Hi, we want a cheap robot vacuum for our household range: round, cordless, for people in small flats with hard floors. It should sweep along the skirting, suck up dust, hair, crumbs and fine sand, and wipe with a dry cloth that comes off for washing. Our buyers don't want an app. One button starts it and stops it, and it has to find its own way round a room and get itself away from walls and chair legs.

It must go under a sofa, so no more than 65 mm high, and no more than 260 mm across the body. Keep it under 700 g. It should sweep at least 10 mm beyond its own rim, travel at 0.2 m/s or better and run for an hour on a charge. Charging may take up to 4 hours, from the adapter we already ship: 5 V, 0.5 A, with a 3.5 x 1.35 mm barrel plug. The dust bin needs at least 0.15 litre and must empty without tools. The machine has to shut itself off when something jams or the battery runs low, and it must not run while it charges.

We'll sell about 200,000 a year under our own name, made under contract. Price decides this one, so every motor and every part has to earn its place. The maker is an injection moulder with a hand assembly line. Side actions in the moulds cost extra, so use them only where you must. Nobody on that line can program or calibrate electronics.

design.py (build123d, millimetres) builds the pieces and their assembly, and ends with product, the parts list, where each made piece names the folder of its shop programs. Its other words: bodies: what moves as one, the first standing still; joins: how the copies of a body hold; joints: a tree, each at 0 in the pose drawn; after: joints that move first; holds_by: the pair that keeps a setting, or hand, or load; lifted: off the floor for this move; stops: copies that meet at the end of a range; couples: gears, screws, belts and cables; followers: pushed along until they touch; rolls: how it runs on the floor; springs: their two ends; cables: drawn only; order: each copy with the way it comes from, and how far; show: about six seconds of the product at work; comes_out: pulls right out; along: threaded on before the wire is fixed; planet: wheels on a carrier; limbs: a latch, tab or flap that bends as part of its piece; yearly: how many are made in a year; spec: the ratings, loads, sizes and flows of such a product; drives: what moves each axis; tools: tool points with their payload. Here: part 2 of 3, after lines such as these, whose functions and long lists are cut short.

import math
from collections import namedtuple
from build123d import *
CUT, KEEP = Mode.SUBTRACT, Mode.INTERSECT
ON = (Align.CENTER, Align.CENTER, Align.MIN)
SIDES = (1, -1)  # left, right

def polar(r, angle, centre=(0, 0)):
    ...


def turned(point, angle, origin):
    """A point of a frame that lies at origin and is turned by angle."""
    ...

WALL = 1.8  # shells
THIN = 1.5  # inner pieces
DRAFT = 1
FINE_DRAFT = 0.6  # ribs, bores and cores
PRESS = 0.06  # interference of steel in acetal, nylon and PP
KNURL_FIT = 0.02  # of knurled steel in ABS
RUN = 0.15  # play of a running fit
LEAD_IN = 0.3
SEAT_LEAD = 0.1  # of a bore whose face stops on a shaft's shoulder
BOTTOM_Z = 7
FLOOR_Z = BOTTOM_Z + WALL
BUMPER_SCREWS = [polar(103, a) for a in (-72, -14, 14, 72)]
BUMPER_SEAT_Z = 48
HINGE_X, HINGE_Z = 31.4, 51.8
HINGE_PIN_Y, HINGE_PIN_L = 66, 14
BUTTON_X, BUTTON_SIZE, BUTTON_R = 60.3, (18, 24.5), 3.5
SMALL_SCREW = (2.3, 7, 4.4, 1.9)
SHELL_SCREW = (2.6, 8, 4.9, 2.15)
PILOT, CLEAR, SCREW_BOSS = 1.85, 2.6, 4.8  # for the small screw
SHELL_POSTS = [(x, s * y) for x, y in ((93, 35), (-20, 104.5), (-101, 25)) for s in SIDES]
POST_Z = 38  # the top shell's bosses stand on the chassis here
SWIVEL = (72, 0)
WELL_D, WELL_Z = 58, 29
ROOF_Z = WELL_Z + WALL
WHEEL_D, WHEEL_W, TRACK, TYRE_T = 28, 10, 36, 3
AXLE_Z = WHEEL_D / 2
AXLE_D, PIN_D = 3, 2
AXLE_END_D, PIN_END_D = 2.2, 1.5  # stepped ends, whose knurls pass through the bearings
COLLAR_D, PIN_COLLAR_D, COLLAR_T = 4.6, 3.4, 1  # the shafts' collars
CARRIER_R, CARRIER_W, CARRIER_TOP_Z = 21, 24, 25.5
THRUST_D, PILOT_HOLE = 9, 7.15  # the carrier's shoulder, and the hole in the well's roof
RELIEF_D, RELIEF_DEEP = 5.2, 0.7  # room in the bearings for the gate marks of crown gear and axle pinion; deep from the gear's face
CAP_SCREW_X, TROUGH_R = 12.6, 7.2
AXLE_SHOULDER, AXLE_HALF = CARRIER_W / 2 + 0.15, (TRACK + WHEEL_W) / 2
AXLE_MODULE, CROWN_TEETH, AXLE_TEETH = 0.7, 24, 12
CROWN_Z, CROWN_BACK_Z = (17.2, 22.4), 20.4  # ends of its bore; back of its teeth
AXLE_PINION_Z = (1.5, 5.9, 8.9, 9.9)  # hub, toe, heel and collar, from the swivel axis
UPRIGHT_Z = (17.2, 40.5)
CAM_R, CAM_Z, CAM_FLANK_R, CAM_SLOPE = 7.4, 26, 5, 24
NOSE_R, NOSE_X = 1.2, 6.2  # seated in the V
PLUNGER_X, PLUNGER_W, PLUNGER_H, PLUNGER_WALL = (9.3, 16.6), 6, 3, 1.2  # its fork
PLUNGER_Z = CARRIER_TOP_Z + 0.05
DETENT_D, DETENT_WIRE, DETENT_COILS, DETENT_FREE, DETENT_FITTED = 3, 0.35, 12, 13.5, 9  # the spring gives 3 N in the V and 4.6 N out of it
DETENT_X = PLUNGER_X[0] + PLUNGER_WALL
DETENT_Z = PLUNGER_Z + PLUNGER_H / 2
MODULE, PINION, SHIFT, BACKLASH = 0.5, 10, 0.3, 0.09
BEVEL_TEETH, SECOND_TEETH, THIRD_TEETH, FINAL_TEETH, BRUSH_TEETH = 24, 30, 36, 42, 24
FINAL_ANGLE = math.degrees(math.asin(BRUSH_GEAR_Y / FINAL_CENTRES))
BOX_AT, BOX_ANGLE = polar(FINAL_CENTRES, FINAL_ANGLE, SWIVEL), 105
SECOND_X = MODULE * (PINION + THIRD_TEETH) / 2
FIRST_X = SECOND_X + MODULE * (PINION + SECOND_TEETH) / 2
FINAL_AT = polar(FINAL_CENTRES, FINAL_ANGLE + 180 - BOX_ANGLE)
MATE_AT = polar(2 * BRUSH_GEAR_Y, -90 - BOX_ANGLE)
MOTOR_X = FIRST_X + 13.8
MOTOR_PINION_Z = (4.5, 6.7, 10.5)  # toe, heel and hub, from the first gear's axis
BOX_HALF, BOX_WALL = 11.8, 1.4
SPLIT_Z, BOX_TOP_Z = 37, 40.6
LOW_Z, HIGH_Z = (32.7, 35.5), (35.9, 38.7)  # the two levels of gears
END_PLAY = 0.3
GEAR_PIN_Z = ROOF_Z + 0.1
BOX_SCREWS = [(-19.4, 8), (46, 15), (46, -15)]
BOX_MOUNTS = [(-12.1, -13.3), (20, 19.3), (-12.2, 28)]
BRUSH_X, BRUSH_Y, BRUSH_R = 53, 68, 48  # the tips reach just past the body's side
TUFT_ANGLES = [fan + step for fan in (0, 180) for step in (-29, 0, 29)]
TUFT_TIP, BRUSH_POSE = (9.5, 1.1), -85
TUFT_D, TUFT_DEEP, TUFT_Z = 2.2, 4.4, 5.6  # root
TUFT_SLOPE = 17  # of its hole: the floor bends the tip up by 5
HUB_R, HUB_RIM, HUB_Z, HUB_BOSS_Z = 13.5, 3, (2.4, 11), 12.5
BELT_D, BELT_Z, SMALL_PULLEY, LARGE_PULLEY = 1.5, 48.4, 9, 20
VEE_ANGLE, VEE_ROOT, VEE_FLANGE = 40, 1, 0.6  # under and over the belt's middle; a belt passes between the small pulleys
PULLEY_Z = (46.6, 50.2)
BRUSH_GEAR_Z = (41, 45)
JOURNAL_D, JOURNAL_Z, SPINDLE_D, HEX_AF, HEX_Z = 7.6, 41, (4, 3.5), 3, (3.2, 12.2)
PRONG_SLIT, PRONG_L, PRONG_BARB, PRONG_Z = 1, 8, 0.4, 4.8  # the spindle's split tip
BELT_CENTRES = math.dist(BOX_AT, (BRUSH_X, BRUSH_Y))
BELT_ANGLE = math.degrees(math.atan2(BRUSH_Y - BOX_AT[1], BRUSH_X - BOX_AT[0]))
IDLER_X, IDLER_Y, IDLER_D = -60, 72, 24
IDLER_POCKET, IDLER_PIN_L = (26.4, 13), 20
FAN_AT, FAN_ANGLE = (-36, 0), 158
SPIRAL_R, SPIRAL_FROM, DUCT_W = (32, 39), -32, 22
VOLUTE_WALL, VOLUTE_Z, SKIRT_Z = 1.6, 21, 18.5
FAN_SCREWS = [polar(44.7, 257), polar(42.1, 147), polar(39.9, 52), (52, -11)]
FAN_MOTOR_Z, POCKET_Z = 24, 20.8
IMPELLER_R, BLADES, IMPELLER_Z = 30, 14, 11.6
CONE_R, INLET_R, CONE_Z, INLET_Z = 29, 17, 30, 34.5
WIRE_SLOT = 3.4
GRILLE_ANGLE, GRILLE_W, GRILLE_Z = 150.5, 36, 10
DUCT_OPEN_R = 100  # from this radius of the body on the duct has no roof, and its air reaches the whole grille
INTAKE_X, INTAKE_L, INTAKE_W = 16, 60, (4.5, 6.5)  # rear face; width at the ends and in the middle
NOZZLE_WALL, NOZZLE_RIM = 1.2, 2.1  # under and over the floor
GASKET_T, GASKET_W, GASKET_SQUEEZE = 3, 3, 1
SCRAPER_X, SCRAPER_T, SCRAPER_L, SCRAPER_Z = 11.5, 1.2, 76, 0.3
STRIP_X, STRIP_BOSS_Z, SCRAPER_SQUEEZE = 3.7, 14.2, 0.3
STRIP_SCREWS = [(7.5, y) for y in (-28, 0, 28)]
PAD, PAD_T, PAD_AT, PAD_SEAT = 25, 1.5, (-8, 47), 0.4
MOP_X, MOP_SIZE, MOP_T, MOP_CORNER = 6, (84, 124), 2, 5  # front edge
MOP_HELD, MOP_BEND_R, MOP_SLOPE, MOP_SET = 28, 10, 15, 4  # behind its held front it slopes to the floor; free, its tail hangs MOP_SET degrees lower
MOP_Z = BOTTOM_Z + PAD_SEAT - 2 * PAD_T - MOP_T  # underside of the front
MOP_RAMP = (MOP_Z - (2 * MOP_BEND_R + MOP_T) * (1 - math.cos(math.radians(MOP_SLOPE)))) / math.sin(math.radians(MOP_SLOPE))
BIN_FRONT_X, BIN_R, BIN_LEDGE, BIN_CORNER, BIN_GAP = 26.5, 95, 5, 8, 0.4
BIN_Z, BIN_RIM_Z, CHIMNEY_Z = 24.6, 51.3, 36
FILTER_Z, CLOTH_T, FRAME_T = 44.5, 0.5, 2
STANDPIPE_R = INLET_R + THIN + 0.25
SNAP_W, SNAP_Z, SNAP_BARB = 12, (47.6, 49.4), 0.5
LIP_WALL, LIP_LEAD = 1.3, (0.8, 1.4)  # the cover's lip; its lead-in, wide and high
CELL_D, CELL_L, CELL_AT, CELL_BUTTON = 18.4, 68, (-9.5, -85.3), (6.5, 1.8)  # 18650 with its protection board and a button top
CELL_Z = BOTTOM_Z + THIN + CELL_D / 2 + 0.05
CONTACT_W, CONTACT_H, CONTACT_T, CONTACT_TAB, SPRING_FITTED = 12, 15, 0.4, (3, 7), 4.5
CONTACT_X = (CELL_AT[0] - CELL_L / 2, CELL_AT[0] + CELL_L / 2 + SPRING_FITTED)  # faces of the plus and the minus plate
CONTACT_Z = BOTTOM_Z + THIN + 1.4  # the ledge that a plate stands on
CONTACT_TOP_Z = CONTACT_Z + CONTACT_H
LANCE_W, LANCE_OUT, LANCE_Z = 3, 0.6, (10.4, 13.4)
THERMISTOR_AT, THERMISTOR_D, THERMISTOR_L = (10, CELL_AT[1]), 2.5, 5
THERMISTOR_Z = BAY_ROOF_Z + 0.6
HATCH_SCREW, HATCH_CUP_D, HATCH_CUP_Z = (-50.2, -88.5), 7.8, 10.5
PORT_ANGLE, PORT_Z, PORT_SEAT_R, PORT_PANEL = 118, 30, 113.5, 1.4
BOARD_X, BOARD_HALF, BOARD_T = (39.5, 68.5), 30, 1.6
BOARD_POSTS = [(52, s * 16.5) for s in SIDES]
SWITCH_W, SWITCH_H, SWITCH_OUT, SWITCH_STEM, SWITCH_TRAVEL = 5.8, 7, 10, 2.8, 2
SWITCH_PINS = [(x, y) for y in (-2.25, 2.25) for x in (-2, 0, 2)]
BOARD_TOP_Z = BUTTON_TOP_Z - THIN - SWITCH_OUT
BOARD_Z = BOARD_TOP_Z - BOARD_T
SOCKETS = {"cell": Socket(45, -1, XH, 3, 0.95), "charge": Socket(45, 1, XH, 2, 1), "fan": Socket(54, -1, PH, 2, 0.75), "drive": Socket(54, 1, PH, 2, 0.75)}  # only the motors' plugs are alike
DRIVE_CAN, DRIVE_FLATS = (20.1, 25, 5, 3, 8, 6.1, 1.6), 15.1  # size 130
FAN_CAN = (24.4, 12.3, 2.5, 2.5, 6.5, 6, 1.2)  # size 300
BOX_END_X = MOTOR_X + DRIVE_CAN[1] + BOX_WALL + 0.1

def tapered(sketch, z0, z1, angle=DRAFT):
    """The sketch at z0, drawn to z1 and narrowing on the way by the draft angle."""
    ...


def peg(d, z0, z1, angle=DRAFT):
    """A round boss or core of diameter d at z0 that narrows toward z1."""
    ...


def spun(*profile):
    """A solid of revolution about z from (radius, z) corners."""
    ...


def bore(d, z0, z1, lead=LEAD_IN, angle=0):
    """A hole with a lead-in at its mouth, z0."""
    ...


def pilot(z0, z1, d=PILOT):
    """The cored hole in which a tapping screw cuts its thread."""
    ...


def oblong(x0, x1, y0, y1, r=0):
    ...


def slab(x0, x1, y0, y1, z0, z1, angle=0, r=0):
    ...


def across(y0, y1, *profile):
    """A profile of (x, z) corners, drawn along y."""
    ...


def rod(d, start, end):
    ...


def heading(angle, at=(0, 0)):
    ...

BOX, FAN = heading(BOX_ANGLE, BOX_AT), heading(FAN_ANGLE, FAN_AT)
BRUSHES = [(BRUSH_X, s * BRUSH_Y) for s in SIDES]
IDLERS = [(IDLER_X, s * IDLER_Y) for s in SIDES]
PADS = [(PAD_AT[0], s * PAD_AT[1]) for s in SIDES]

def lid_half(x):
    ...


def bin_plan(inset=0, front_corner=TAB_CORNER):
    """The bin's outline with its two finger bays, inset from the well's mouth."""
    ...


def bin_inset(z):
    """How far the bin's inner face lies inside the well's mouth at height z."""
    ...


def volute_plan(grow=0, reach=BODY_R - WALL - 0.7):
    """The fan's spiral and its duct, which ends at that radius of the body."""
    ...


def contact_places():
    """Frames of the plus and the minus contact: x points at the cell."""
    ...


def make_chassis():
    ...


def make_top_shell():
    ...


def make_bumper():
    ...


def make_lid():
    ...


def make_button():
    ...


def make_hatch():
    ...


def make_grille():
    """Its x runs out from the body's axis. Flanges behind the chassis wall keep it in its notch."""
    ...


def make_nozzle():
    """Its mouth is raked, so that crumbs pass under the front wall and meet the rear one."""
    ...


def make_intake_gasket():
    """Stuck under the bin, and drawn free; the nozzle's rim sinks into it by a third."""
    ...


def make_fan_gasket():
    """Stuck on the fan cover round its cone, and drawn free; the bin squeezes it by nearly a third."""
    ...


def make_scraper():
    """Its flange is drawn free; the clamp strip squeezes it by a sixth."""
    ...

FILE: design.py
def make_clamp_strip():
    z = FLOOR_Z + THIN
    with BuildPart() as strip:
        with BuildSketch(Plane.XY.offset(z)):
            add(oblong(STRIP_X - 0.3, INTAKE_X + 5, -SCRAPER_L / 2, SCRAPER_L / 2, 2))
            half = INTAKE_L / 2 + NOZZLE_RIM + 0.4
            add(oblong(INTAKE_X - NOZZLE_RIM - 0.3, 40, -half, half, 1), mode=CUT)
        extrude(amount=THIN)
        with Locations(*STRIP_SCREWS):
            add(peg(7.4, z + THIN, STRIP_BOSS_Z + THIN))
            add(bore(SCREW_BOSS, z, STRIP_BOSS_Z, angle=FINE_DRAFT), mode=CUT)
            add(peg(CLEAR, z, STRIP_BOSS_Z + THIN, 0), mode=CUT)
    return strip.part


def make_impeller():
    """Backward-curved blades round a bell that covers the motor. It turns anticlockwise."""
    z, end = IMPELLER_Z, FAN_MOTOR_Z + FAN_CAN[4]
    top = end + 1
    with BuildSketch() as blade:
        with BuildLine():
            middle = ThreePointArc(polar(18, 0), polar(24, -17), polar(IMPELLER_R + 1, -33))
            offset(middle, 0.65)
        make_face()
    with BuildPart() as impeller:
        with PolarLocations(0, BLADES):
            add(tapered(blade.sketch, z + 1.2, 27, 0.9))
        add(spun((0, z), (IMPELLER_R - 0.1, z), (IMPELLER_R - 0.3, VOLUTE_Z - 0.9), (CONE_R - 0.6, VOLUTE_Z - 0.7), (21.5, 25.4), (0, 25.4)), mode=KEEP)
        add(spun((14.7, z), (IMPELLER_R, z), (IMPELLER_R, z + 1.2), (15.9, z + 1.2), (15.6, 26.1), (13.6, 27.7), (3, 28), (2.5, top), (0, top), (0, 26.8), (2.8, 26.8), (13.2, 26.5), (14.45, 25.5)))
        add(bore(PIN_D - 0.09, 26.8, end), mode=CUT)  # the shaft bottoms in it
    return impeller.part


def fan_cover_room():
    return tapered(volute_plan(VOLUTE_WALL + 0.1), SKIRT_Z, VOLUTE_Z, 0)


def make_fan_cover():
    top = VOLUTE_Z + THIN
    with BuildSketch() as vane:
        with BuildLine():
            offset(ThreePointArc(polar(2.5, 0), polar(10, 42), polar(INLET_R + 0.6, 62)), 0.55)
        make_face()
    with BuildPart() as cover:
        add(tapered(volute_plan(VOLUTE_WALL + THIN, DUCT_OPEN_R), SKIRT_Z, top))
        for x, y in FAN_SCREWS:
            inward = 180 + math.degrees(math.atan2(y, x)) if x < SPIRAL_R[1] else -90
            add(heading(inward, (x, y)) * slab(-2.8, 5.5, -2.8, 2.8, SKIRT_Z, SKIRT_Z + THIN, 0, 2.2))
        add(fan_cover_room(), mode=CUT)
        add(spun((0, top), (CONE_R + 0.5, top), (INLET_R + THIN, CONE_Z + 0.75), (INLET_R + THIN - 0.05, INLET_Z - 0.4), (INLET_R + THIN - 0.4, INLET_Z), (0, INLET_Z)))
        add(spun((0, VOLUTE_Z), (CONE_R, VOLUTE_Z), (INLET_R + 0.1, CONE_Z), (INLET_R, INLET_Z), (0, INLET_Z)), mode=CUT)
        with PolarLocations(0, 7):  # swirl grille, which keeps fingers off the impeller
            add(tapered(vane.sketch, INLET_Z - THIN, INLET_Z, 0))
        add(peg(7, INLET_Z - THIN, INLET_Z, 0))
        add(peg(21, INLET_Z - THIN, INLET_Z, 0) - peg(18.8, INLET_Z - THIN, INLET_Z, 0))
        with Locations(heading(-FAN_ANGLE)):  # a tongue shuts the wire slot above the leads
            add(slab(-WIRE_SLOT / 2 + 0.2, WIRE_SLOT / 2 - 0.2, -37.6, -35.8, VOLUTE_Z, FLOOR_Z + 1.7, FINE_DRAFT))
        with Locations(*FAN_SCREWS):
            add(peg(CLEAR, SKIRT_Z, SKIRT_Z + THIN, 0), mode=CUT)
    return cover.part


def snap_windows(reach=4):
    """Front and rear windows of the bin, for the cover's barbs."""
    return [slab(x - s * 3.2, x + s * reach, -SNAP_W / 2 - 0.5, SNAP_W / 2 + 0.5, SNAP_Z[0] - 0.3, SNAP_Z[1] + 0.1) for s, x in zip(SIDES, (BIN_FRONT_X, -BIN_R))]


def make_bin():
    floor, half = BIN_Z + THIN, INTAKE_L / 2
    with BuildPart() as room:
        add(tapered(bin_plan(BIN_GAP + THIN), BIN_RIM_Z, floor))
        add(slab(INTAKE_X - THIN, 40, -half - THIN, half + THIN, floor, CHIMNEY_Z, DRAFT, 3), mode=CUT)
        for x in (-4, -66):  # ribs that carry the filter
            for s in SIDES:
                y = lid_half(x) - BIN_LEDGE
                add(slab(x - 0.75, x + 0.75, s * (y - 5.5), s * y, floor, FILTER_Z, FINE_DRAFT), mode=CUT)
    with BuildPart() as tub:
        add(tapered(bin_plan(BIN_GAP), BIN_RIM_Z, BIN_Z))
        add(room.part, mode=CUT)
        add(slab(INTAKE_X, INTAKE_X + INTAKE_W[1], -half, half, CHIMNEY_Z, BIN_Z, FINE_DRAFT, 1.5), mode=CUT)
        with Locations(FAN_AT):  # the standpipe slides over the fan's inlet
            add(spun((0, floor), (CONE_R + 0.8, floor), (STANDPIPE_R + THIN, CONE_Z + 2.8), (STANDPIPE_R + THIN - 0.2, FILTER_Z), (0, FILTER_Z)))
            add(spun((0, BIN_Z), (CONE_R + 0.2, BIN_Z), (STANDPIPE_R, CONE_Z + 2), (STANDPIPE_R - 0.15, FILTER_Z), (0, FILTER_Z)), mode=CUT)
        add(snap_windows(), mode=CUT)
    return tub.part


def filter_plan():
    with BuildSketch() as plan:
        add(bin_plan(bin_inset(FILTER_Z) + 0.15))
        with Locations(FAN_AT):
            Circle(STANDPIPE_R - 0.5, mode=CUT)
    return plan.sketch


def make_filter_cloth():
    with BuildPart() as cloth:
        extrude(filter_plan(), CLOTH_T)
    return cloth.part


def make_filter_frame():
    """A grid over the cloth, left shut above the inlet so that grit is turned aside."""
    with BuildSketch() as windows:
        with Locations((-43, 0)):
            with GridLocations(27, 21, 4, 6):
                RectangleRounded(24.5, 18.5, 1)
        add(bin_plan(7), mode=KEEP)
        with Locations(FAN_AT):
            Circle(STANDPIPE_R + 3, mode=CUT)
    with BuildPart() as frame:
        extrude(filter_plan(), FRAME_T)
        extrude([w for w in windows.faces() if w.area > 60], FRAME_T, dir=(0, 0, 1), mode=CUT)
    return frame.part


def make_bin_cover():
    top, foot, lip = BIN_RIM_Z + THIN, FILTER_Z + CLOTH_T + FRAME_T, BIN_GAP + THIN + 0.1
    wide, high = LIP_LEAD
    with BuildPart() as cover:
        add(tapered(bin_plan(lip), BIN_RIM_Z, foot + high, 0))  # a lip that plugs the bin and holds the filter down
        add(tapered(bin_plan(lip), foot + high, foot, math.degrees(math.atan2(wide, high))))
        add(tapered(bin_plan(lip + LIP_WALL), foot, BIN_RIM_Z), mode=CUT)
        add(tapered(bin_plan(BIN_GAP, BIN_CORNER), BIN_RIM_Z, top, 0))
        for s, x in zip(SIDES, (BIN_FRONT_X - lip, lip - BIN_R)):
            z = SNAP_Z[1]  # the barb is sloped both ways, so a thumb under a tab opens the bin
            add(across(-SNAP_W / 2, SNAP_W / 2, (x - s, foot), (x + s * SNAP_BARB, z - 0.55), (x + s * SNAP_BARB, z - 0.35), (x + s * 0.1, z), (x - s, z)))
    return cover.part


def make_mop_cloth():
    """Held only at its front, clear of the floor. Its tail trails, and wipes with its own weight and spring, about 0.1 N."""
    front = (MOP_X, MOP_Z + MOP_T / 2)
    with BuildPart() as cloth:
        with BuildSketch(Plane.XZ):
            with BuildLine():
                held = PolarLine(front, MOP_HELD, 180)
                down = JernArc(held @ 1, held % 1, MOP_BEND_R + MOP_T / 2, MOP_SLOPE)
                ramp = PolarLine(down @ 1, MOP_RAMP, 180 + MOP_SLOPE)
                level = JernArc(ramp @ 1, ramp % 1, MOP_BEND_R + MOP_T / 2, -MOP_SLOPE)
                Line(level @ 1, (MOP_X - MOP_SIZE[0], MOP_T / 2))
            trace(line_width=MOP_T)
        extrude(amount=MOP_SIZE[1] / 2, both=True)
        add(slab(MOP_X - MOP_SIZE[0], MOP_X, -MOP_SIZE[1] / 2, MOP_SIZE[1] / 2, -1, BOTTOM_Z, 0, MOP_CORNER), mode=KEEP)
    return cloth.part


def make_pad():
    with BuildPart() as pad:
        Box(PAD, PAD, PAD_T, align=ON)
    return pad.part


# ---------------------------------------------------------------- gears
def flank(module, teeth, shift, addendum=1):
    """Radius and half angle of a 20 degree involute tooth at its root, at the start and middle of its flank, and at its tip."""
    pitch, pressure = module * teeth / 2, math.radians(20)
    base, root, tip = pitch * math.cos(pressure), pitch + module * (shift - 1.25), pitch + module * (shift + addendum)
    involute = lambda a: math.tan(a) - a
    thick = module * (math.pi / 2 + 2 * shift * math.tan(pressure)) - BACKLASH / 2
    start = max(base, root + 0.15 * module)
    return [(r, thick / 2 / pitch + involute(pressure) - involute(math.acos(min(base / r, 1)))) for r in (root, start, (start + tip) / 2, tip)]


def toothed(teeth, points):
    """The outline of a wheel whose first tooth lies on +x."""
    edges = []
    for k in range(teeth):
        rise, fall, after = ([polar(r, 360 * n / teeth + s * math.degrees(a)) for r, a in points] for n, s in ((k, -1), (k, 1), (k + 1, -1)))
        edges += [Edge.make_line(*rise[:2]), Edge.make_three_point_arc(*rise[1:]), Edge.make_line(rise[3], fall[3]),
                  Edge.make_three_point_arc(*fall[:0:-1]), Edge.make_line(fall[1], fall[0]), Edge.make_line(fall[0], after[0])]
    return Face(Wire(edges))


def spur(teeth, shift, z0, z1):
    return tapered(toothed(teeth, flank(MODULE, teeth, shift)), z0, z1, 0)


def bevel(module, teeth, mate, shift, near, far):
    """Straight bevel teeth for a right-angle pair: the apex is the origin, and they run from z = near to z = far."""
    cone, reach = math.atan2(teeth, mate), module * math.hypot(teeth, mate) / 2
    back = teeth / math.cos(cone)
    rays = [(math.tan(cone + math.atan((r - module * back / 2) / reach)), a / math.cos(cone)) for r, a in flank(module, back, shift, 0.88)]
    return Solid.make_loft([toothed(teeth, [(abs(z) * t, a) for t, a in rays]).wire().moved(Location((0, 0, z))) for z in (near, far)], ruled=True)


def make_motor_pinion():
    with BuildPart() as pinion:
        toe, heel, end = MOTOR_PINION_Z
        add(bevel(MODULE, PINION, BEVEL_TEETH, SHIFT, toe, heel))
        add(peg(4.4, heel, end))
        add(bore(PIN_D - PRESS, end, MOTOR_X - DRIVE_CAN[4] - FIRST_X), mode=CUT)  # the shaft bottoms in it
    return pinion.part


def make_first_gear():
    with BuildPart() as gear:
        with Locations((0, 0, SPLIT_Z)):
            add(bevel(MODULE, BEVEL_TEETH, PINION, -SHIFT, -1.3, LOW_Z[0] - SPLIT_Z))
        add(peg(13.1, LOW_Z[0], SPLIT_Z, 0), mode=KEEP)
        add(peg(8.8, SPLIT_Z, LOW_Z[0] + 1.5, 0), mode=CUT)
        add(spur(PINION, SHIFT, LOW_Z[0] + 1.5, HIGH_Z[1]))
        add(bore(PIN_D + RUN, LOW_Z[0], HIGH_Z[1]), mode=CUT)
    return gear.part


def make_second_gear():
    with BuildPart() as gear:
        add(spur(SECOND_TEETH, -SHIFT, *HIGH_Z))
        add(spur(PINION, SHIFT, LOW_Z[0], HIGH_Z[0]))
        add(bore(PIN_D + RUN, LOW_Z[0], HIGH_Z[1], 0.2), mode=CUT)
    return gear.part


def make_third_gear():
    with BuildPart() as gear:
        add(spur(THIRD_TEETH, -SHIFT, *LOW_Z))
        add(spur(PINION, SHIFT, LOW_Z[1], HIGH_Z[1]))
        add(peg(PIN_COLLAR_D + 0.2, LOW_Z[0], LOW_Z[0] + COLLAR_T, 0), mode=CUT)
        add(bore(PIN_D - PRESS, LOW_Z[0] + COLLAR_T, HIGH_Z[1]), mode=CUT)
    return gear.part


def make_final_gear():
    with BuildPart() as gear:
        add(spur(FINAL_TEETH, -SHIFT, *HIGH_Z))
        add(peg(6.2, HIGH_Z[0], LOW_Z[0] + COLLAR_T))
        add(bore(AXLE_D - PRESS, LOW_Z[0] + COLLAR_T, HIGH_Z[1]), mode=CUT)
    return gear.part


def belt_rim(pitch_d, inside):
    """A pulley's rim with a V groove, in which the round belt wedges."""
    r, slope = pitch_d / 2, math.radians(VEE_ANGLE / 2)
    flank = [(r + out, BELT_D / 2 / math.cos(slope) + out * math.tan(slope)) for out in (-VEE_ROOT, VEE_FLANGE)]
    with BuildPart() as rim:
        with BuildSketch(Plane.XZ):
            add(oblong(inside, r + VEE_FLANGE, *PULLEY_Z))
            Polygon(*[(x, BELT_Z - half) for x, half in flank], *[(x, BELT_Z + half) for x, half in reversed(flank)], align=None, mode=CUT)
        revolve(axis=Axis.Z)
    return rim.part


def brush_gear(hole):
    with BuildPart() as gear:
        add(spur(BRUSH_TEETH, 0, *BRUSH_GEAR_Z))
        add(peg(SMALL_PULLEY, BRUSH_GEAR_Z[1], PULLEY_Z[0], 0))
        add(belt_rim(SMALL_PULLEY, 0))
        add(peg(6.8, BRUSH_GEAR_Z[0], PULLEY_Z[0], FINE_DRAFT) - peg(4.2, PULLEY_Z[0], BRUSH_GEAR_Z[0], FINE_DRAFT), mode=CUT)  # cored out
        add(bore(hole, BRUSH_GEAR_Z[0], PULLEY_Z[1], SEAT_LEAD), mode=CUT)
    return gear.part


def make_brush_gear():
    return brush_gear(PIN_END_D - PRESS)


def make_mate_gear():
    return brush_gear(PIN_D + RUN)


def make_crown_gear():
    """Its teeth face down, toward the axle."""
    with BuildPart() as gear:
        with Locations((0, 0, AXLE_Z)):
            add(bevel(AXLE_MODULE, CROWN_TEETH, AXLE_TEETH, -SHIFT, 2.2, CROWN_BACK_Z - AXLE_Z))
        add(peg(17.6, AXLE_Z, CROWN_BACK_Z, 0), mode=KEEP)
        add(peg(11.6, AXLE_Z, AXLE_Z + 4.6, 0), mode=CUT)
        add(peg(6.4, AXLE_Z + 5, CROWN_Z[0], 0))
        add(peg(6.4, AXLE_Z + 5, CROWN_Z[1]))
        add(bore(AXLE_END_D - PRESS, CROWN_Z[1], CROWN_Z[0], SEAT_LEAD), mode=CUT)
    return gear.part


def make_axle_pinion():
    with BuildPart() as pinion:
        hub, toe, heel, collar = AXLE_PINION_Z
        add(bevel(AXLE_MODULE, AXLE_TEETH, CROWN_TEETH, SHIFT, toe, heel))
        add(peg(6, heel, collar, 0))  # thrust collar
        add(peg(4.8, toe, hub))
        add(bore(AXLE_D - PRESS, hub, collar), mode=CUT)
    return pinion.part


def shaft_profile(start, *steps):
    """(radius, z) corners of a shaft with chamfered ends. Each step is a diameter and the z at which it ends."""
    corners, z = [], start
    for d, end in steps:
        corners += [(d / 2, z), (d / 2, end)]
        z = end
    (first, _), *middle, (last, _) = corners
    return [(0, start), (first - LEAD_IN, start), (first, start + LEAD_IN), *middle, (last, z - LEAD_IN), (last - LEAD_IN, z), (0, z)]


def steel_shaft(start, *steps):
    """Headed from wire. Gears and wheels are pressed on up to its collar and shoulders."""
    with BuildPart() as shaft:
        with BuildSketch(Plane.XZ):
            Polygon(*shaft_profile(start, *steps), align=None)
        revolve(axis=Axis.Z)
    return shaft.part


UPRIGHT_SHAFT = (UPRIGHT_Z[0], (AXLE_END_D, CROWN_Z[1]), (AXLE_D, LOW_Z[0]), (COLLAR_D, LOW_Z[0] + COLLAR_T), (AXLE_D, UPRIGHT_Z[1]))
BRUSH_SHAFT = (GEAR_PIN_Z, (PIN_D, LOW_Z[0]), (PIN_COLLAR_D, LOW_Z[0] + COLLAR_T), (PIN_D, BRUSH_GEAR_Z[0]), (PIN_END_D, PULLEY_Z[1]))
GEAR_PIN, HINGE_PIN = (0, (PIN_D, 10)), (0, (PIN_D, HINGE_PIN_L))
GEAR_STUD = (HIGH_Z[0], (PIN_END_D, BRUSH_GEAR_Z[0] - 0.05), (PIN_D, PULLEY_Z[1] + 0.2), (PIN_COLLAR_D, PULLEY_Z[1] + 0.2 + COLLAR_T))
AXLE = (-AXLE_HALF, (AXLE_END_D, -AXLE_SHOULDER), (AXLE_D, -AXLE_PINION_Z[0]), (COLLAR_D, COLLAR_T - AXLE_PINION_Z[0]), (AXLE_D, AXLE_SHOULDER), (AXLE_END_D, AXLE_HALF))


def make_upright_shaft():
    return steel_shaft(*UPRIGHT_SHAFT)


def make_brush_shaft():
    return steel_shaft(*BRUSH_SHAFT)


def make_gear_pin():
    return steel_shaft(*GEAR_PIN)


def make_hinge_pin():
    return steel_shaft(*HINGE_PIN)


def make_gear_stud():
    return steel_shaft(*GEAR_STUD)


def make_axle():
    return steel_shaft(*AXLE)


# ---------------------------------------------------------------- gearbox and carrier
def gearbox_plan(inset=0, end=BOX_END_X):
    back, half, far = FINAL_AT[0] - 13.3 + inset, BOX_HALF - inset, FINAL_AT[1] + 13.3 - inset
    with BuildSketch() as plan:
        with BuildLine():
            FilletPolyline((end - inset, -half), (back, -half), (back, far), (FINAL_AT[0] + 6.5 - inset / 3, far), (21 - inset / 3, half), (end - inset, half), radius=9.5 - inset)
            Line((end - inset, half), (end - inset, -half))
        make_face()
    return plan.sketch


def gearbox_half(way):
    """Shell of the base (way -1) or the cover (1): gear chamber, motor cradle, and the walls that hold the motor's two bosses."""
    outside = BOX_TOP_Z if way > 0 else ROOF_Z
    can_d, can_l, *_, boss_d, _ = DRIVE_CAN
    with BuildPart() as half:
        add(tapered(gearbox_plan(), SPLIT_Z, outside))
        add(slab(MOTOR_X - BOX_WALL, BOX_END_X, -BOX_HALF, BOX_HALF, SPLIT_Z, SPLIT_Z + way * (DRIVE_FLATS / 2 + BOX_WALL), DRAFT))
        if way > 0:  # a hump over the motor's pinion
            add(slab(FIRST_X + 2.4, MOTOR_X, -5.2, 5.2, BOX_TOP_Z - 0.5, SPLIT_Z + 5.2))
        add(tapered(gearbox_plan(BOX_WALL, MOTOR_X), SPLIT_Z, outside - way * BOX_WALL), mode=CUT)
        add(slab(FIRST_X + 3.8, MOTOR_X - BOX_WALL - 0.2, -3.8, 3.8, SPLIT_Z, SPLIT_Z + way * 3.8), mode=CUT)
        add(slab(MOTOR_X - 0.1, MOTOR_X + can_l + 0.15, -can_d / 2 - 0.15, can_d / 2 + 0.15, SPLIT_Z, SPLIT_Z + way * (DRIVE_FLATS / 2 + 0.1), FINE_DRAFT), mode=CUT)
        add(rod(boss_d + 0.1, (MOTOR_X - 2, 0, SPLIT_Z), (BOX_END_X + 1, 0, SPLIT_Z)), mode=CUT)
        for s in SIDES:  # windows for the terminals
            add(slab(BOX_END_X - 2, BOX_END_X + 1, s * 5.4, s * 7.9, SPLIT_Z - 1.5, SPLIT_Z + 1.5), mode=CUT)
        with Locations((0, 0), (SECOND_X, 0), (FIRST_X, 0), FINAL_AT):  # thrust pads
            add(peg(5.4, outside - way * 0.5, HIGH_Z[1] + END_PLAY if way > 0 else LOW_Z[0] - 0.05, 0))
    return half.part


def gearbox_lug(at, z0, z1):
    """A screw lug, turned toward the nearest wall."""
    nearest = gearbox_plan(BOX_WALL).wire().closest_points(Vertex(*at, 0))[0]
    angle = math.degrees(math.atan2(nearest.Y - at[1], nearest.X - at[0]))
    with BuildSketch() as plan:
        Circle(SCREW_BOSS / 2)
        Rectangle(math.dist(at, (nearest.X, nearest.Y)) - 0.5, SCREW_BOSS, align=(Align.MIN, Align.CENTER))
    return heading(angle, at) * tapered(plan.sketch, z0, z1)


def make_gearbox_base():
    with BuildPart() as base:
        add(gearbox_half(-1))
        add([gearbox_lug(at, SPLIT_Z, ROOF_Z + 0.7) for at in BOX_SCREWS])
        with Locations(*BOX_SCREWS):
            add(pilot(SPLIT_Z, ROOF_Z), mode=CUT)
        with Locations(FINAL_AT):  # a pilot in the well's roof, and the upright shaft's bearing
            add(spun((0, ROOF_Z), (3.5, ROOF_Z), (3.5, WELL_Z + 0.5), (3.1, WELL_Z + 0.1), (0, WELL_Z + 0.1)))
            add(bore(AXLE_D + RUN, LOW_Z[0] - 0.05, WELL_Z), mode=CUT)
        add(bore(PIN_D + RUN, LOW_Z[0] - 0.05, ROOF_Z), mode=CUT)
        with Locations((SECOND_X, 0), (FIRST_X, 0)):
            add(bore(PIN_D - KNURL_FIT, LOW_Z[0] - 0.05, ROOF_Z, 0.2), mode=CUT)
    return base.part


def make_gearbox_cover():
    pad = BRUSH_GEAR_Z[0] - 0.05
    with BuildPart() as cover:
        add(gearbox_half(1))
        add([gearbox_lug(at, SPLIT_Z, SPLIT_Z + THIN) for at in BOX_SCREWS + BOX_MOUNTS])
        with Locations(*BOX_SCREWS, *BOX_MOUNTS):
            add(peg(CLEAR, SPLIT_Z, SPLIT_Z + THIN, 0), mode=CUT)
        with Locations((0, 0), MATE_AT):  # the brush gears run on these pads
            add(peg(5, BOX_TOP_Z, pad, 0))
        with Locations((0, 0), (SECOND_X, 0), (FIRST_X, 0)):
            add(bore(PIN_D + RUN, HIGH_Z[1] + END_PLAY, pad), mode=CUT)
        with Locations(MATE_AT):  # the stud sits in the cover alone
            add(peg(3.8, BOX_TOP_Z - BOX_WALL, HIGH_Z[0]))
            add(bore(PIN_END_D - KNURL_FIT, pad, HIGH_Z[0], SEAT_LEAD), mode=CUT)
        with Locations(FINAL_AT):
            add(bore(AXLE_D + RUN, HIGH_Z[1] + END_PLAY, pad), mode=CUT)
        with Locations(BOX.inverse() * heading(0, (BUTTON_X - 0.5, 0))):  # a rest under the switch takes the finger's push off the board
            add(peg(2.4, BOX_TOP_Z, BOARD_Z - 0.1))
    return cover.part


def carrier_plan(inset=0, flats=0):
    with BuildSketch() as plan:
        Circle(CARRIER_R - inset)
        Rectangle(50, CARRIER_W - 2 * flats, mode=KEEP)
        fillet(plan.vertices(), 3 - inset)
    return plan.sketch


def axle_bore():
    """Both bearings, and the relief behind the pinion's collar."""
    collar = AXLE_PINION_Z[3]
    with BuildPart() as room:
        add(rod(AXLE_D + RUN, (0, -CARRIER_W / 2 - 0.5, AXLE_Z), (0, CARRIER_W / 2 + 0.5, AXLE_Z)))
        add(rod(RELIEF_D, (0, 0.5 - collar, AXLE_Z), (0, -collar - RELIEF_DEEP, AXLE_Z)))
    return room.part


def make_carrier():
    with BuildPart() as carrier:
        add(tapered(carrier_plan(), AXLE_Z, CARRIER_TOP_Z))
        add(tapered(carrier_plan(THIN, 2), AXLE_Z, CARRIER_TOP_Z - THIN), mode=CUT)
        add(peg(THRUST_D, CARRIER_TOP_Z, CAM_Z, 0))  # the cam rests on this shoulder
        half, lips, end, top = PLUNGER_W / 2 + 0.1, PLUNGER_X[0] - 0.2, DETENT_X + DETENT_FITTED, PLUNGER_Z + PLUNGER_H - 0.05
        add(slab(CAM_R + 0.5, end + 1.1, -half - 1.2, half + 1.2, CARRIER_TOP_Z, top))  # the plunger's guide; the well's roof is its lid
        add(slab(lips, end, -half, half, CARRIER_TOP_Z, top), mode=CUT)
        add(slab(CAM_R, lips, -NOSE_R - 0.1, NOSE_R + 0.1, CARRIER_TOP_Z, top), mode=CUT)
        add(peg(6.4, CARRIER_TOP_Z, WELL_Z - 0.2))
        add(peg(6.4, CARRIER_TOP_Z, CROWN_Z[1] + 0.2))
        add(peg(RELIEF_D, CROWN_Z[1], CROWN_Z[1] + RELIEF_DEEP, 0), mode=CUT)
        add(bore(AXLE_D + RUN, WELL_Z - 0.2, CROWN_Z[1]), mode=CUT)
        with GridLocations(2 * CAP_SCREW_X, 0, 2, 1):
            add(peg(SCREW_BOSS + 0.2, CARRIER_TOP_Z - THIN, AXLE_Z, FINE_DRAFT))
            add(pilot(AXLE_Z, CARRIER_TOP_Z - THIN - 1), mode=CUT)
        add(axle_bore(), mode=CUT)
    return carrier.part


def make_detent_plunger():
    """A round nose, and a fork round the spring."""
    (front, back), half = PLUNGER_X, PLUNGER_W / 2
    with BuildPart() as plunger:
        with BuildSketch():
            SlotCenterPoint((front, 0), (NOSE_X, 0), 2 * NOSE_R)
        extrude(amount=PLUNGER_H)
        chamfer(plunger.faces().sort_by(Axis.Z)[-1].edges(), 0.4)
        add(slab(front, back, -half, half, 0, PLUNGER_H, 0, 0.3))
        add(slab(DETENT_X, back, -DETENT_D / 2 - 0.2, DETENT_D / 2 + 0.2, 0, PLUNGER_H), mode=CUT)
    return plunger.part


def make_detent_spring():
    with BuildPart() as spring:
        with BuildSketch():
            Circle(DETENT_D / 2)
            Circle(DETENT_D / 2 - DETENT_WIRE, mode=CUT)
        extrude(amount=DETENT_FITTED)
    return spring.part

def make_carrier_cap():
    half = CARRIER_W / 2
    with BuildPart() as cap:
        add(tapered(carrier_plan(), AXLE_Z, AXLE_Z - THIN))
        add(rod(2 * TROUGH_R, (0, -half, AXLE_Z), (0, half, AXLE_Z)) & slab(-10, 10, -half, half, AXLE_Z, 5, DRAFT))
        add(rod(2 * (TROUGH_R - THIN), (0, -half, AXLE_Z), (0, half, AXLE_Z)) & slab(-10, 10, 2 - half, half - 2, AXLE_Z, 5, DRAFT), mode=CUT)
        add(axle_bore(), mode=CUT)
        with GridLocations(2 * CAP_SCREW_X, 0, 2, 1):  # collars that find the carrier's bosses
            add(peg(SCREW_BOSS + 2.2, AXLE_Z, AXLE_Z + 1.2, 0))
            add(bore(SCREW_BOSS + 0.15, AXLE_Z + 1.2, AXLE_Z, 0.2), mode=CUT)
            add(peg(CLEAR, AXLE_Z - THIN, AXLE_Z, 0), mode=CUT)
    return cap.part


def wheel_hub(tyre_d, hole, boss, lead=LEAD_IN):
    """Rim, web and boss about z, with a ridge that keeps the tyre on. boss: its two ends."""
    r, half = tyre_d / 2 - TYRE_T, WHEEL_W / 2
    with BuildPart() as hub:
        with BuildSketch(Plane.XZ):
            Polygon((0, boss[0]), (2.9, boss[0]), (3, -0.75), (r - 1.5, -0.75), (r - 1.4, -half), (r - 0.2, -half), (r, -1.2), (r + 0.3, 0),
                    (r, 1.2), (r - 0.2, half), (r - 1.4, half), (r - 1.5, 0.75), (3, 0.75), (2.9, boss[1]), (0, boss[1]), align=None)
        revolve(axis=Axis.Z)
        add(bore(hole, *boss, lead), mode=CUT)
    return hub.part


WHEEL_BOSS = (AXLE_SHOULDER - TRACK / 2, WHEEL_W / 2)


def make_driven_hub():
    return wheel_hub(WHEEL_D, AXLE_END_D - KNURL_FIT, WHEEL_BOSS, SEAT_LEAD)


def make_idler_hub():
    half = IDLER_POCKET[1] / 2 - 0.35
    return wheel_hub(IDLER_D, PIN_D + RUN, (-half, half))


def tyre(d, grooves):
    r, inside, half = d / 2, 0.975 * (d / 2 - TYRE_T), WHEEL_W / 2  # stretched on
    with BuildPart() as ring:
        with BuildSketch(Plane.XZ):
            with BuildLine():
                Polyline((r - 1, half), (inside - 0.2, half), (inside, 1.2), (inside + 0.3, 0), (inside, -1.2), (inside - 0.2, -half), (r - 1, -half))
                ThreePointArc((r - 1, -half), (r, 0), (r - 1, half))
            make_face()
        revolve(axis=Axis.Z)
        with PolarLocations(r, grooves, 180 / grooves):
            Box(1.1, 1, WHEEL_W, mode=CUT)
    return ring.part


def make_drive_tyre():
    return tyre(WHEEL_D, 28)


def make_idler_tyre():
    return tyre(IDLER_D, 24)


# ---------------------------------------------------------------- brushes
def make_brush_pulley():
    """Pulley, journal and spindle in one; the hexagon turns the brush, and its two barbed prongs click under it"""
    web, inside = PULLEY_Z[0] + 1.4, LARGE_PULLEY / 2 - 2.2
    with BuildPart() as pulley:
        add(belt_rim(LARGE_PULLEY, inside))
        add(spun((0, HEX_Z[1]), (SPINDLE_D[1] / 2, HEX_Z[1]), (SPINDLE_D[0] / 2, JOURNAL_Z), (JOURNAL_D / 2 - 0.4, JOURNAL_Z), (JOURNAL_D / 2 - 0.06, JOURNAL_Z + 0.4), (JOURNAL_D / 2, PULLEY_Z[0]),
                 (inside, PULLEY_Z[0]), (inside, web), (JOURNAL_D / 2, web), (JOURNAL_D / 2, PULLEY_Z[1]), (2.5, PULLEY_Z[1]), (2.35, JOURNAL_Z + 1.4), (0, JOURNAL_Z + 1.4)))
        with PolarLocations(0, 4):
            add(slab(3, inside + 0.5, -0.5, 0.5, web, PULLEY_Z[1]))
        with BuildSketch(Plane.XY.offset(HEX_Z[0])):
            RegularPolygon(HEX_AF / 2, 6, major_radius=False)
        extrude(amount=HEX_Z[1] - HEX_Z[0])
        chamfer(pulley.faces().sort_by(Axis.Z)[0].edges(), 0.3)
        flat, barb = HEX_AF / 2, HEX_AF / 2 + PRONG_BARB
        add(spun((0, HEX_Z[0] + 0.3), (flat, HEX_Z[0] + 0.3), (barb, PRONG_Z - 0.55), (barb, PRONG_Z - 0.4), (flat, PRONG_Z), (0, PRONG_Z)) & slab(-0.7, 0.7, -3, 3, HEX_Z[0], PRONG_Z))
        add(slab(-3, 3, -PRONG_SLIT / 2, PRONG_SLIT / 2, HEX_Z[0], HEX_Z[0] + PRONG_L, FINE_DRAFT), mode=CUT)
    return pulley.part


def tuft_place(angle):
    """A tuft's frame: z runs out and down from the hub's rim."""
    return heading(angle) * Location((HUB_R, 0, TUFT_Z), (0, 90 + TUFT_SLOPE, 0))


def brush_hub_blank():
    low, high = HUB_Z
    with BuildPart() as hub:
        add(spun((0, low + 0.5), (8, low + 0.5), (9, low), (HUB_R - 1, low), (HUB_R - 0.1, low + 0.9), (HUB_R + 0.1, high), (HUB_R - HUB_RIM + 0.1, high), (HUB_R - HUB_RIM, low + 1.9),
                 (3.6, low + 1.9), (3.4, HUB_BOSS_Z), (0, HUB_BOSS_Z)))
        inside = HUB_R - TUFT_DEEP - 1.2  # a pad behind each fan of tufts gives their holes a floor
        add(spun((inside, low + 1.5), (HUB_R - 1, low + 1.5), (HUB_R - 1, 8.8), (inside + 0.1, 8.8)) & slab(-HUB_R, HUB_R, -6.6, 6.6, low, high, DRAFT))
        with BuildSketch(Plane.XY.offset(low)):
            RegularPolygon((HEX_AF + 0.12) / 2, 6, major_radius=False)
        extrude(amount=HUB_BOSS_Z - low, mode=CUT)
        add(peg(4.4, HUB_BOSS_Z, HUB_BOSS_Z - 0.8, 45), mode=CUT)
        add(peg(4.6, low, PRONG_Z), mode=CUT)
    return hub.part


def make_brush_hub():
    """Drilled for its tufts and pushed on the spindle's hexagon"""
    with BuildPart() as hub:
        add(brush_hub_blank())
        with Locations(*[tuft_place(a) for a in TUFT_ANGLES]):
            add(spun((0, 1), (TUFT_D / 2, 1), (TUFT_D / 2, -TUFT_DEEP), (0, -TUFT_DEEP - 0.3 * TUFT_D)), mode=CUT)
    return hub.part


def make_tuft():
    """A bundle of bristles, round at its root and spread flat at its tip."""
    r, (wide, thick), strands = TUFT_D / 2 + 0.045, TUFT_TIP, 13
    long, bend = turned((BRUSH_R - HUB_R - 0.5, thick / 2 - TUFT_Z), TUFT_SLOPE, (0, 0))
    steps = [(side, k) for side in SIDES for k in range(strands)]
    root = [polar(r, 90 * side - (k + 0.5) * 180 / strands) for side, k in steps]
    tip = [(side * thick / (2 if k % 2 == 0 else 7), side * wide * (0.5 - k / (strands - 1))) for side, k in steps]
    with BuildPart() as tuft:
        for t in (0, 1 / 3, 2 / 3, 1):
            lift = bend * t * t * (3 - t) / 2
            with BuildSketch(Plane.XY.offset(0.5 + t * (long - 0.5))):
                Polygon(*[(x0 + t * (x1 - x0) - lift, y0 + t * (y1 - y0)) for (x0, y0), (x1, y1) in zip(root, tip)][::-1], align=None)
        loft()
        add(peg(2 * r, 0.5, -TUFT_DEEP, 0))
    return tuft.part


def make_belt():
    r1, r2 = SMALL_PULLEY / 2, LARGE_PULLEY / 2
    a = math.asin((r1 - r2) / BELT_CENTRES)
    top1, top2 = (r1 * math.sin(a), r1 * math.cos(a)), (BELT_CENTRES + r2 * math.sin(a), r2 * math.cos(a))
    with BuildPart() as belt:
        with BuildLine() as middle:
            Line(top1, top2)
            ThreePointArc(top2, (BELT_CENTRES + r2, 0), (top2[0], -top2[1]))
            Line((top2[0], -top2[1]), (top1[0], -top1[1]))
            ThreePointArc((top1[0], -top1[1]), (-r1, 0), top1)
        with BuildSketch(Plane(origin=(*top1, 0), z_dir=(math.cos(a), -math.sin(a), 0))):
            Circle(BELT_D / 2)
        sweep(path=middle.wire())
    return belt.part


# ---------------------------------------------------------------- electrics and standard parts
def socket_pins(name):
    socket = SOCKETS[name]
    return [socket.series.pitch * (k - (socket.ways - 1) / 2) for k in range(socket.ways)]


def socket_at(name):
    socket = SOCKETS[name]
    return socket.x, socket.side * (BOARD_HALF - socket.series.mouth)


def make_board():
    with BuildPart() as board:
        with BuildSketch():
            add(oblong(*BOARD_X, -BOARD_HALF, BOARD_HALF, 1))
            with Locations(*BOARD_POSTS):
                Circle(CLEAR / 2, mode=CUT)
            with Locations(*[(BUTTON_X + x, y) for x, y in SWITCH_PINS]):
                Circle(0.45, mode=CUT)
            for name, socket in SOCKETS.items():
                with Locations(*[(socket.x + x, socket_at(name)[1]) for x in socket_pins(name)]):
                    Circle(socket.hole / 2, mode=CUT)
        extrude(amount=BOARD_T)
    return board.part


def make_socket(name):
    """JST, side entry; the plug comes from +y."""
    series, pins = SOCKETS[name].series, socket_pins(name)
    half, floor = pins[-1] + series.beside, series.plug_end - 7
    with BuildPart() as socket:
        add(slab(-half, half, -series.back, series.mouth, 0, series.high))
        add(slab(0.55 - half, half - 0.55, floor, series.mouth, 0.6, series.high - 0.6), mode=CUT)
        add(slab(-0.7, 0.7, floor + 1.3, series.mouth, 2, series.high), mode=CUT)  # keyway
        with Locations(*[(x, 0) for x in pins]):
            add(slab(-0.25, 0.25, -0.25, 0.25, 0, -3))
    return socket.part


def make_plug(name):
    series = SOCKETS[name].series
    half, end, top = socket_pins(name)[-1] + series.beside - 0.54, series.plug_end, series.high - 0.59
    with BuildPart() as plug:
        add(slab(-half, half, end - 7, end, 0.59, top))
        add(slab(-half - 0.5, half + 0.5, end - 0.8, end, 0.59, top))
        add(slab(-0.55, 0.55, end - 5.5, end, 2, series.high))  # key
    return plug.part


def make_switch():
    with BuildPart() as body:
        Box(SWITCH_W, SWITCH_W, SWITCH_H, align=ON)
        chamfer(body.faces().sort_by(Axis.Z)[-1].edges(), 0.3)
        with Locations((0, 0, SWITCH_H - 1.75 - SWITCH_TRAVEL)):
            Box(SWITCH_STEM + 0.2, SWITCH_STEM + 0.2, SWITCH_H, align=ON, mode=CUT)
            Box(SWITCH_STEM + 1.2, SWITCH_STEM + 1.2, SWITCH_TRAVEL + 1, align=ON, mode=CUT)
        with Locations(*[(x, y, -3) for x, y in SWITCH_PINS]):
            Box(0.6, 0.3, 3, align=ON)
    return body.part


def make_switch_stem():
    with BuildPart() as stem:
        with Locations((0, 0, SWITCH_H - 1.75)):
            Box(SWITCH_STEM + 1, SWITCH_STEM + 1, 1, align=ON)
            Box(SWITCH_STEM, SWITCH_STEM, SWITCH_OUT - SWITCH_H + 1.75, align=ON)
        chamfer(stem.faces().sort_by(Axis.Z)[-1].edges(), 0.2)
    return stem.part


def make_motor(can, flats=None):
    d, long, cap, tabs, _, boss_d, boss_h = can
    with BuildPart() as motor:
        for less, z0, z1 in ((0, 0, cap - long), (1, cap - long, -long)):
            with BuildSketch(Plane.XY.offset(z0)):
                Circle((d - less) / 2)
                Rectangle(d + 1, (flats or d + 2) - less, mode=KEEP)
            extrude(amount=z1 - z0)
        fillet(motor.faces().sort_by(Axis.Z)[-1].edges(), 0.9)
        add([peg(boss_d, 0, boss_h, 0), peg(boss_d, -long, -long - tabs / 2, 0)])
        add(peg(PIN_D + 0.04, boss_h, -boss_h - 1, 0), mode=CUT)
        with GridLocations(0.66 * d, 0, 2, 1):
            add(slab(-0.2, 0.2, -1, 1, -long, -long - tabs))
    return motor.part


def make_motor_shaft(can):
    with BuildPart() as shaft:
        add(peg(PIN_D, -can[6] - 0.9, can[4], 0))
        chamfer(shaft.edges().group_by(Axis.Z)[-1], 0.2)
    return shaft.part


def make_cell():
    with BuildPart() as cell:
        Cylinder(CELL_D / 2, CELL_L - CELL_BUTTON[1], align=ON)
        fillet(cell.edges().filter_by(GeomType.CIRCLE), 0.6)
        add(peg(CELL_BUTTON[0], CELL_L - CELL_BUTTON[1], CELL_L, 0))
    return cell.part


def make_contact(spring=0):
    """A slide-in plate with its solder tab and the lance that locks it."""
    with BuildPart() as contact:
        add(slab(-CONTACT_T, 0, -CONTACT_W / 2, CONTACT_W / 2, CONTACT_Z, CONTACT_TOP_Z))
        low, high = LANCE_Z
        add(across(-LANCE_W / 2, LANCE_W / 2, (-CONTACT_T, low), (-CONTACT_T, high), (-CONTACT_T - LANCE_OUT, high)))
        add(slab(-CONTACT_T, 0, -CONTACT_TAB[0] / 2, CONTACT_TAB[0] / 2, CONTACT_TOP_Z, CONTACT_TOP_Z + CONTACT_TAB[1]))
        if spring:
            with Locations(Location((0, 0, CELL_Z), (0, 90, 0))):
                add(spun((3.2, 0), (3.8, 0), (2.3, spring), (1.7, spring)))
    return contact.part


def make_thermistor():
    with BuildPart() as bead:
        Cylinder(THERMISTOR_D / 2, THERMISTOR_L, align=ON)
        fillet(bead.edges().group_by(Axis.Z)[0], 0.5)
    return bead.part


def make_port():
    """Panel socket for a 3.5 x 1.35 barrel plug, with its centre pin and solder tags."""
    with BuildPart() as port:
        add(peg(8, 0, -12, 0))
        Box(8, 7.3, 24, mode=KEEP)
        add(peg(10.2, 0, 1.5, 0))
        chamfer(port.edges().group_by(Axis.Z)[-1], 0.5)
        add(peg(3.9, 1.5, -7.5, 0), mode=CUT)
        add(peg(1.3, -7.5, 0.5, 0))
        with GridLocations(0, 2.6, 1, 3):
            add(slab(-0.8, 0.8, -0.15, 0.15, -12, -17))
    return port.part


def make_port_nut():
    with BuildPart() as nut:
        with BuildSketch(Plane.XY.offset(-PORT_PANEL - 0.03)):
            RegularPolygon(5, 6, major_radius=False, rotation=30)
            Circle(4, mode=CUT)
        extrude(amount=-2)
    return nut.part


def make_screw(size):
    """Pan-head tapping screw with a cross recess."""
    d, long, head, high = size
    with BuildPart() as screw:
        add(spun((0, -long), (0.11 * d, -long), (d / 2, 0.8 * d - long), (d / 2, 0), (head / 2, 0), (head / 2, 0.58 * high), (0.33 * head, high), (0, high)))
        with Locations(heading(0), heading(90)):
            add(across(-0.25, 0.25, (-0.27 * head, high), (-0.3, 0.4 * high), (0.3, 0.4 * high), (0.27 * head, high)), mode=CUT)
    return screw.part


def make_idler_pin():
    with BuildPart() as pin:
        Cylinder(PIN_D / 2, IDLER_PIN_L, align=ON)
        chamfer(pin.edges().filter_by(GeomType.CIRCLE), 0.2)
    return pin.part


# ---------------------------------------------------------------- places
def at(point, z=0, turn=0):
    return Location((*point, z), (0, 0, turn))


def upside_down(point, z):
    return Location((*point, z), (180, 0, 0))


def along_y(x, y, z, side, turn=0):
    """The piece's z points left (side 1) or right, and its x up."""
    return Location(Plane((x, y, z), x_dir=(0, 0, 1), z_dir=(0, side, 0))) * Rot(0, 0, turn)


def meshed(turn, teeth, toward, other):
    """How far a wheel of other teeth is turned, to mesh with one that is turned by turn and sees it in the direction toward."""
    return toward + 180 + 180 / other - (turn - toward) * teeth / other


def on_box(point):
    return turned(point, BOX_ANGLE, BOX_AT)


def socket_place(name):
    return at(socket_at(name), BOARD_TOP_Z, 90 - 90 * SOCKETS[name].side)


FIRST_AT, SECOND_AT, MATE = on_box((FIRST_X, 0)), on_box((SECOND_X, 0)), on_box(MATE_AT)
FIRST_TURN = BOX_ANGLE + 180 / BEVEL_TEETH
SECOND_TURN = meshed(FIRST_TURN, PINION, BOX_ANGLE + 180, SECOND_TEETH)
THIRD_TURN = meshed(SECOND_TURN, PINION, BOX_ANGLE + 180, THIRD_TEETH)
FINAL_TURN = meshed(THIRD_TURN, PINION, FINAL_ANGLE + 180, FINAL_TEETH)
MATE_TURN = meshed(0, BRUSH_TEETH, -90, BRUSH_TEETH)
MOTOR_WAY = (*polar(1, BOX_ANGLE), 0)
DRIVE_MOTOR = BOX * Location(Plane((MOTOR_X, 0, SPLIT_Z), x_dir=(0, 1, 0), z_dir=(-1, 0, 0)))
MOTOR_PINION = BOX * Location(Plane((FIRST_X, 0, SPLIT_Z), x_dir=(0, 0, -1), z_dir=(1, 0, 0)))
PORT_WAY = (*polar(1, PORT_ANGLE), 0)
PORT = Location(Plane((*polar(PORT_SEAT_R, PORT_ANGLE), PORT_Z), x_dir=(*polar(1, PORT_ANGLE + 90), 0), z_dir=PORT_WAY))

if __name__ == "__main__":
    small, large, tuft, belt, pad = make_screw(SMALL_SCREW), make_screw(SHELL_SCREW), make_tuft(), make_belt(), make_pad()
    gear_pin, hinge_pin, idler_pin = make_gear_pin(), make_hinge_pin(), make_idler_pin()
    drive_tyre, idler_tyre, idler_hub, pulley, brush_hub = make_drive_tyre(), make_idler_tyre(), make_idler_hub(), make_brush_pulley(), make_brush_hub()
    driven_hub, socket, plug = make_driven_hub(), make_socket("drive"), make_plug("drive")
    brushes = [at(p, 0, -s * BRUSH_POSE) for s, p in zip(SIDES, BRUSHES)]
    assembly = Compound(children=[
        Location() * make_chassis(),  # Chassis-1
        Location() * make_top_shell(),  # Top shell-1
        Location() * make_bumper(),  # Bumper-1
        Location() * make_lid(),  # Lid-1
        *[along_y(HINGE_X, s * HINGE_PIN_Y, HINGE_Z, s) * hinge_pin for s in SIDES],  # Hinge pin
        at((BUTTON_X, 0)) * make_button(),  # Button-1
        Location() * make_hatch(),  # Battery hatch-1
        heading(GRILLE_ANGLE) * make_grille(),  # Exhaust grille-1
        Location() * make_nozzle(),  # Nozzle-1
        Location() * make_scraper(),  # Scraper-1
        Location() * make_clamp_strip(),  # Clamp strip-1
        at(FAN_AT, FAN_MOTOR_Z) * make_motor(FAN_CAN),  # Fan motor-1
        at(FAN_AT, FAN_MOTOR_Z) * make_motor_shaft(FAN_CAN),  # Fan motor shaft-1
        at(FAN_AT) * make_impeller(),  # Impeller-1
        FAN * make_fan_cover(),  # Fan cover-1
        at(FAN_AT, VOLUTE_Z + THIN) * make_fan_gasket(),  # Fan gasket-1
        Location() * make_bin(),  # Dust bin-1
        at((0, 0), BIN_Z - GASKET_T) * make_intake_gasket(),  # Intake gasket-1
        at((0, 0), FILTER_Z) * make_filter_cloth(),  # Filter cloth-1
        at((0, 0), FILTER_Z + CLOTH_T) * make_filter_frame(),  # Filter frame-1
        Location() * make_bin_cover(),  # Bin cover-1
        BOX * make_gearbox_base(),  # Gearbox base-1
        BOX * make_gearbox_cover(),  # Gearbox cover-1
        DRIVE_MOTOR * make_motor(DRIVE_CAN, DRIVE_FLATS),  # Drive motor-1
        DRIVE_MOTOR * make_motor_shaft(DRIVE_CAN),  # Drive motor shaft-1
        MOTOR_PINION * make_motor_pinion(),  # Motor pinion-1
        *[at(p, GEAR_PIN_Z) * gear_pin for p in (FIRST_AT, SECOND_AT)],  # Gear pin
        at(FIRST_AT, 0, FIRST_TURN) * make_first_gear(),  # First gear-1
        at(SECOND_AT, 0, SECOND_TURN) * make_second_gear(),  # Second gear-1
        at(BOX_AT, 0, THIRD_TURN) * make_third_gear(),  # Third gear-1
        at(SWIVEL, 0, FINAL_TURN) * make_final_gear(),  # Final gear-1
        at(BOX_AT) * make_brush_shaft(),  # Brush shaft-1
        at(BOX_AT) * make_brush_gear(),  # Brush gear-1
        at(MATE, 0, MATE_TURN) * make_mate_gear(),  # Mate gear-1
        at(MATE) * make_gear_stud(),  # Gear stud-1
        at(SWIVEL) * make_upright_shaft(),  # Upright shaft-1
        at(SWIVEL, 0, 180 / CROWN_TEETH) * make_crown_gear(),  # Crown gear-1
        at(SWIVEL) * make_carrier(),  # Carrier-1
        at(SWIVEL) * make_carrier_cap(),  # Carrier cap-1
        at(SWIVEL, PLUNGER_Z) * make_detent_plunger(),  # Detent plunger-1
        Location((SWIVEL[0] + DETENT_X, 0, DETENT_Z), (0, 90, 0)) * make_detent_spring(),  # Detent spring-1
        along_y(*SWIVEL, AXLE_Z, 1) * make_axle(),  # Axle-1
        along_y(*SWIVEL, AXLE_Z, -1) * make_axle_pinion(),  # Axle pinion-1
        *[along_y(SWIVEL[0], s * TRACK / 2, AXLE_Z, s) * driven_hub for s in SIDES],  # Driven hub
        *[along_y(SWIVEL[0], s * TRACK / 2, AXLE_Z, s) * drive_tyre for s in SIDES],  # Drive tyre
        *[along_y(x, y, IDLER_D / 2, 1) * idler_hub for x, y in IDLERS],  # Idler hub
        *[along_y(x, y, IDLER_D / 2, 1) * idler_tyre for x, y in IDLERS],  # Idler tyre
        *[along_y(x, y - IDLER_PIN_L / 2, IDLER_D / 2, 1) * idler_pin for x, y in IDLERS],  # Idler pin
        *[place * pulley for place in brushes],  # Brush pulley
        *[place * brush_hub for place in brushes],  # Brush hub
        *[place * tuft_place(a) * tuft for place in brushes for a in TUFT_ANGLES],  # Bristle tuft
        *[at(p, BELT_Z, s * BELT_ANGLE) * belt for s, p in zip(SIDES, (BOX_AT, MATE))],  # Belt
        at((0, 0), BOARD_Z) * make_board(),  # Board-1
        at((BUTTON_X, 0), BOARD_TOP_Z) * make_switch(),  # Switch-1
        at((BUTTON_X, 0), BOARD_TOP_Z) * make_switch_stem(),  # Switch stem-1
        *[socket_place(name) * socket for name in ("drive", "fan")],  # Lead socket
        *[socket_place(name) * plug for name in ("drive", "fan")],  # Lead plug
        socket_place("charge") * make_socket("charge"),  # Charge lead socket-1
        socket_place("charge") * make_plug("charge"),  # Charge lead plug-1
        socket_place("cell") * make_socket("cell"),  # Cell socket-1
        socket_place("cell") * make_plug("cell"),  # Cell plug-1
        Location((CONTACT_X[0] + CELL_L, CELL_AT[1], CELL_Z), (0, -90, 0)) * make_cell(),  # Cell-1
        contact_places()[0] * make_contact(),  # Plus contact-1
        contact_places()[1] * make_contact(SPRING_FITTED + 0.3),  # Minus contact-1
        at(THERMISTOR_AT, THERMISTOR_Z) * make_thermistor(),  # Thermistor-1
        PORT * make_port(),  # Charging socket-1
        PORT * make_port_nut(),  # Charging socket nut-1
        *[at(p, MOP_Z + MOP_T + PAD_T) * pad for p in PADS],  # Hook pad
        *[at(p, MOP_Z + MOP_T) * pad for p in PADS],  # Loop pad
        Location() * make_mop_cloth(),  # Mop cloth-1
        *[upside_down(p, POST_Z - WALL) * large for p in SHELL_POSTS],  # Shell screw
        *[at(on_box(p), SPLIT_Z + THIN) * small for p in BOX_SCREWS + BOX_MOUNTS],  # Screw
        *[upside_down((SWIVEL[0] + s * CAP_SCREW_X, 0), AXLE_Z - THIN) * small for s in SIDES],  # Screw
        *[at(p, STRIP_BOSS_Z + THIN) * small for p in STRIP_SCREWS],  # Screw
        *[at(turned(p, FAN_ANGLE, FAN_AT), SKIRT_Z + THIN) * small for p in FAN_SCREWS],  # Screw
        *[at(p, BOARD_TOP_Z) * small for p in BOARD_POSTS],  # Screw
        *[upside_down(p, BUMPER_SEAT_Z - THIN) * small for p in BUMPER_SCREWS],  # Screw
        upside_down(HATCH_SCREW, HATCH_CUP_Z - THIN) * small,  # Screw
    ])


# ---------------------------------------------------------------- product
UP, DOWN, LEFT, RIGHT = [0, 0, 1], [0, 0, -1], [0, 1, 0], [0, -1, 0]
BLACK, GREY, WHITE = "#1c1c1e plastic", "#b9bdc6 plastic", "#f1f0ea plastic"
WIRE = "cold-heading steel C10C"
DRIVE_NAME = "small brushed DC motor 130, winding 14150, at 3.7 V 10000 rpm free, 2.9 mN m and 1.2 A at stall, knurled shaft, with 100 nF across its terminals"
FAN_NAME = "small brushed DC motor 300, 3.7 V 2.4 W, 13000 rpm free, 1.9 A at stall, knurled shaft, with 100 nF across its terminals"
SWITCH_NAME = "PCB latching push switch 5.8 x 5.8, self-locking"
PORT_NAME = "charging jack for a 3.5 x 1.35 barrel plug, M8 panel mount, 12 V 1 A"
PAD_NAME = "hook-and-loop fastener 25 x 25, sold in pairs of one self-adhesive hook square and one sew-on loop square, 3 thick when mated"


def made(name, material, finish, **more):
    return {name: {"folder": name.lower().replace(" ", "_"), "material": material, "finish": finish, **more}}


def bought(name, what, material, finish, grams, **more):
    return {name: {"bought": what, "material": material, "finish": finish, "grams": grams, **more}}


def copies(name, first, last):
    return [f"{name}-{k}" for k in range(first, last + 1)]


def hinge(name, on, point, z, axis, **more):
    return {"name": name, "type": "hinge", "on": on, "moves": name, "at": [*point, z], "axis": list(axis), **more}
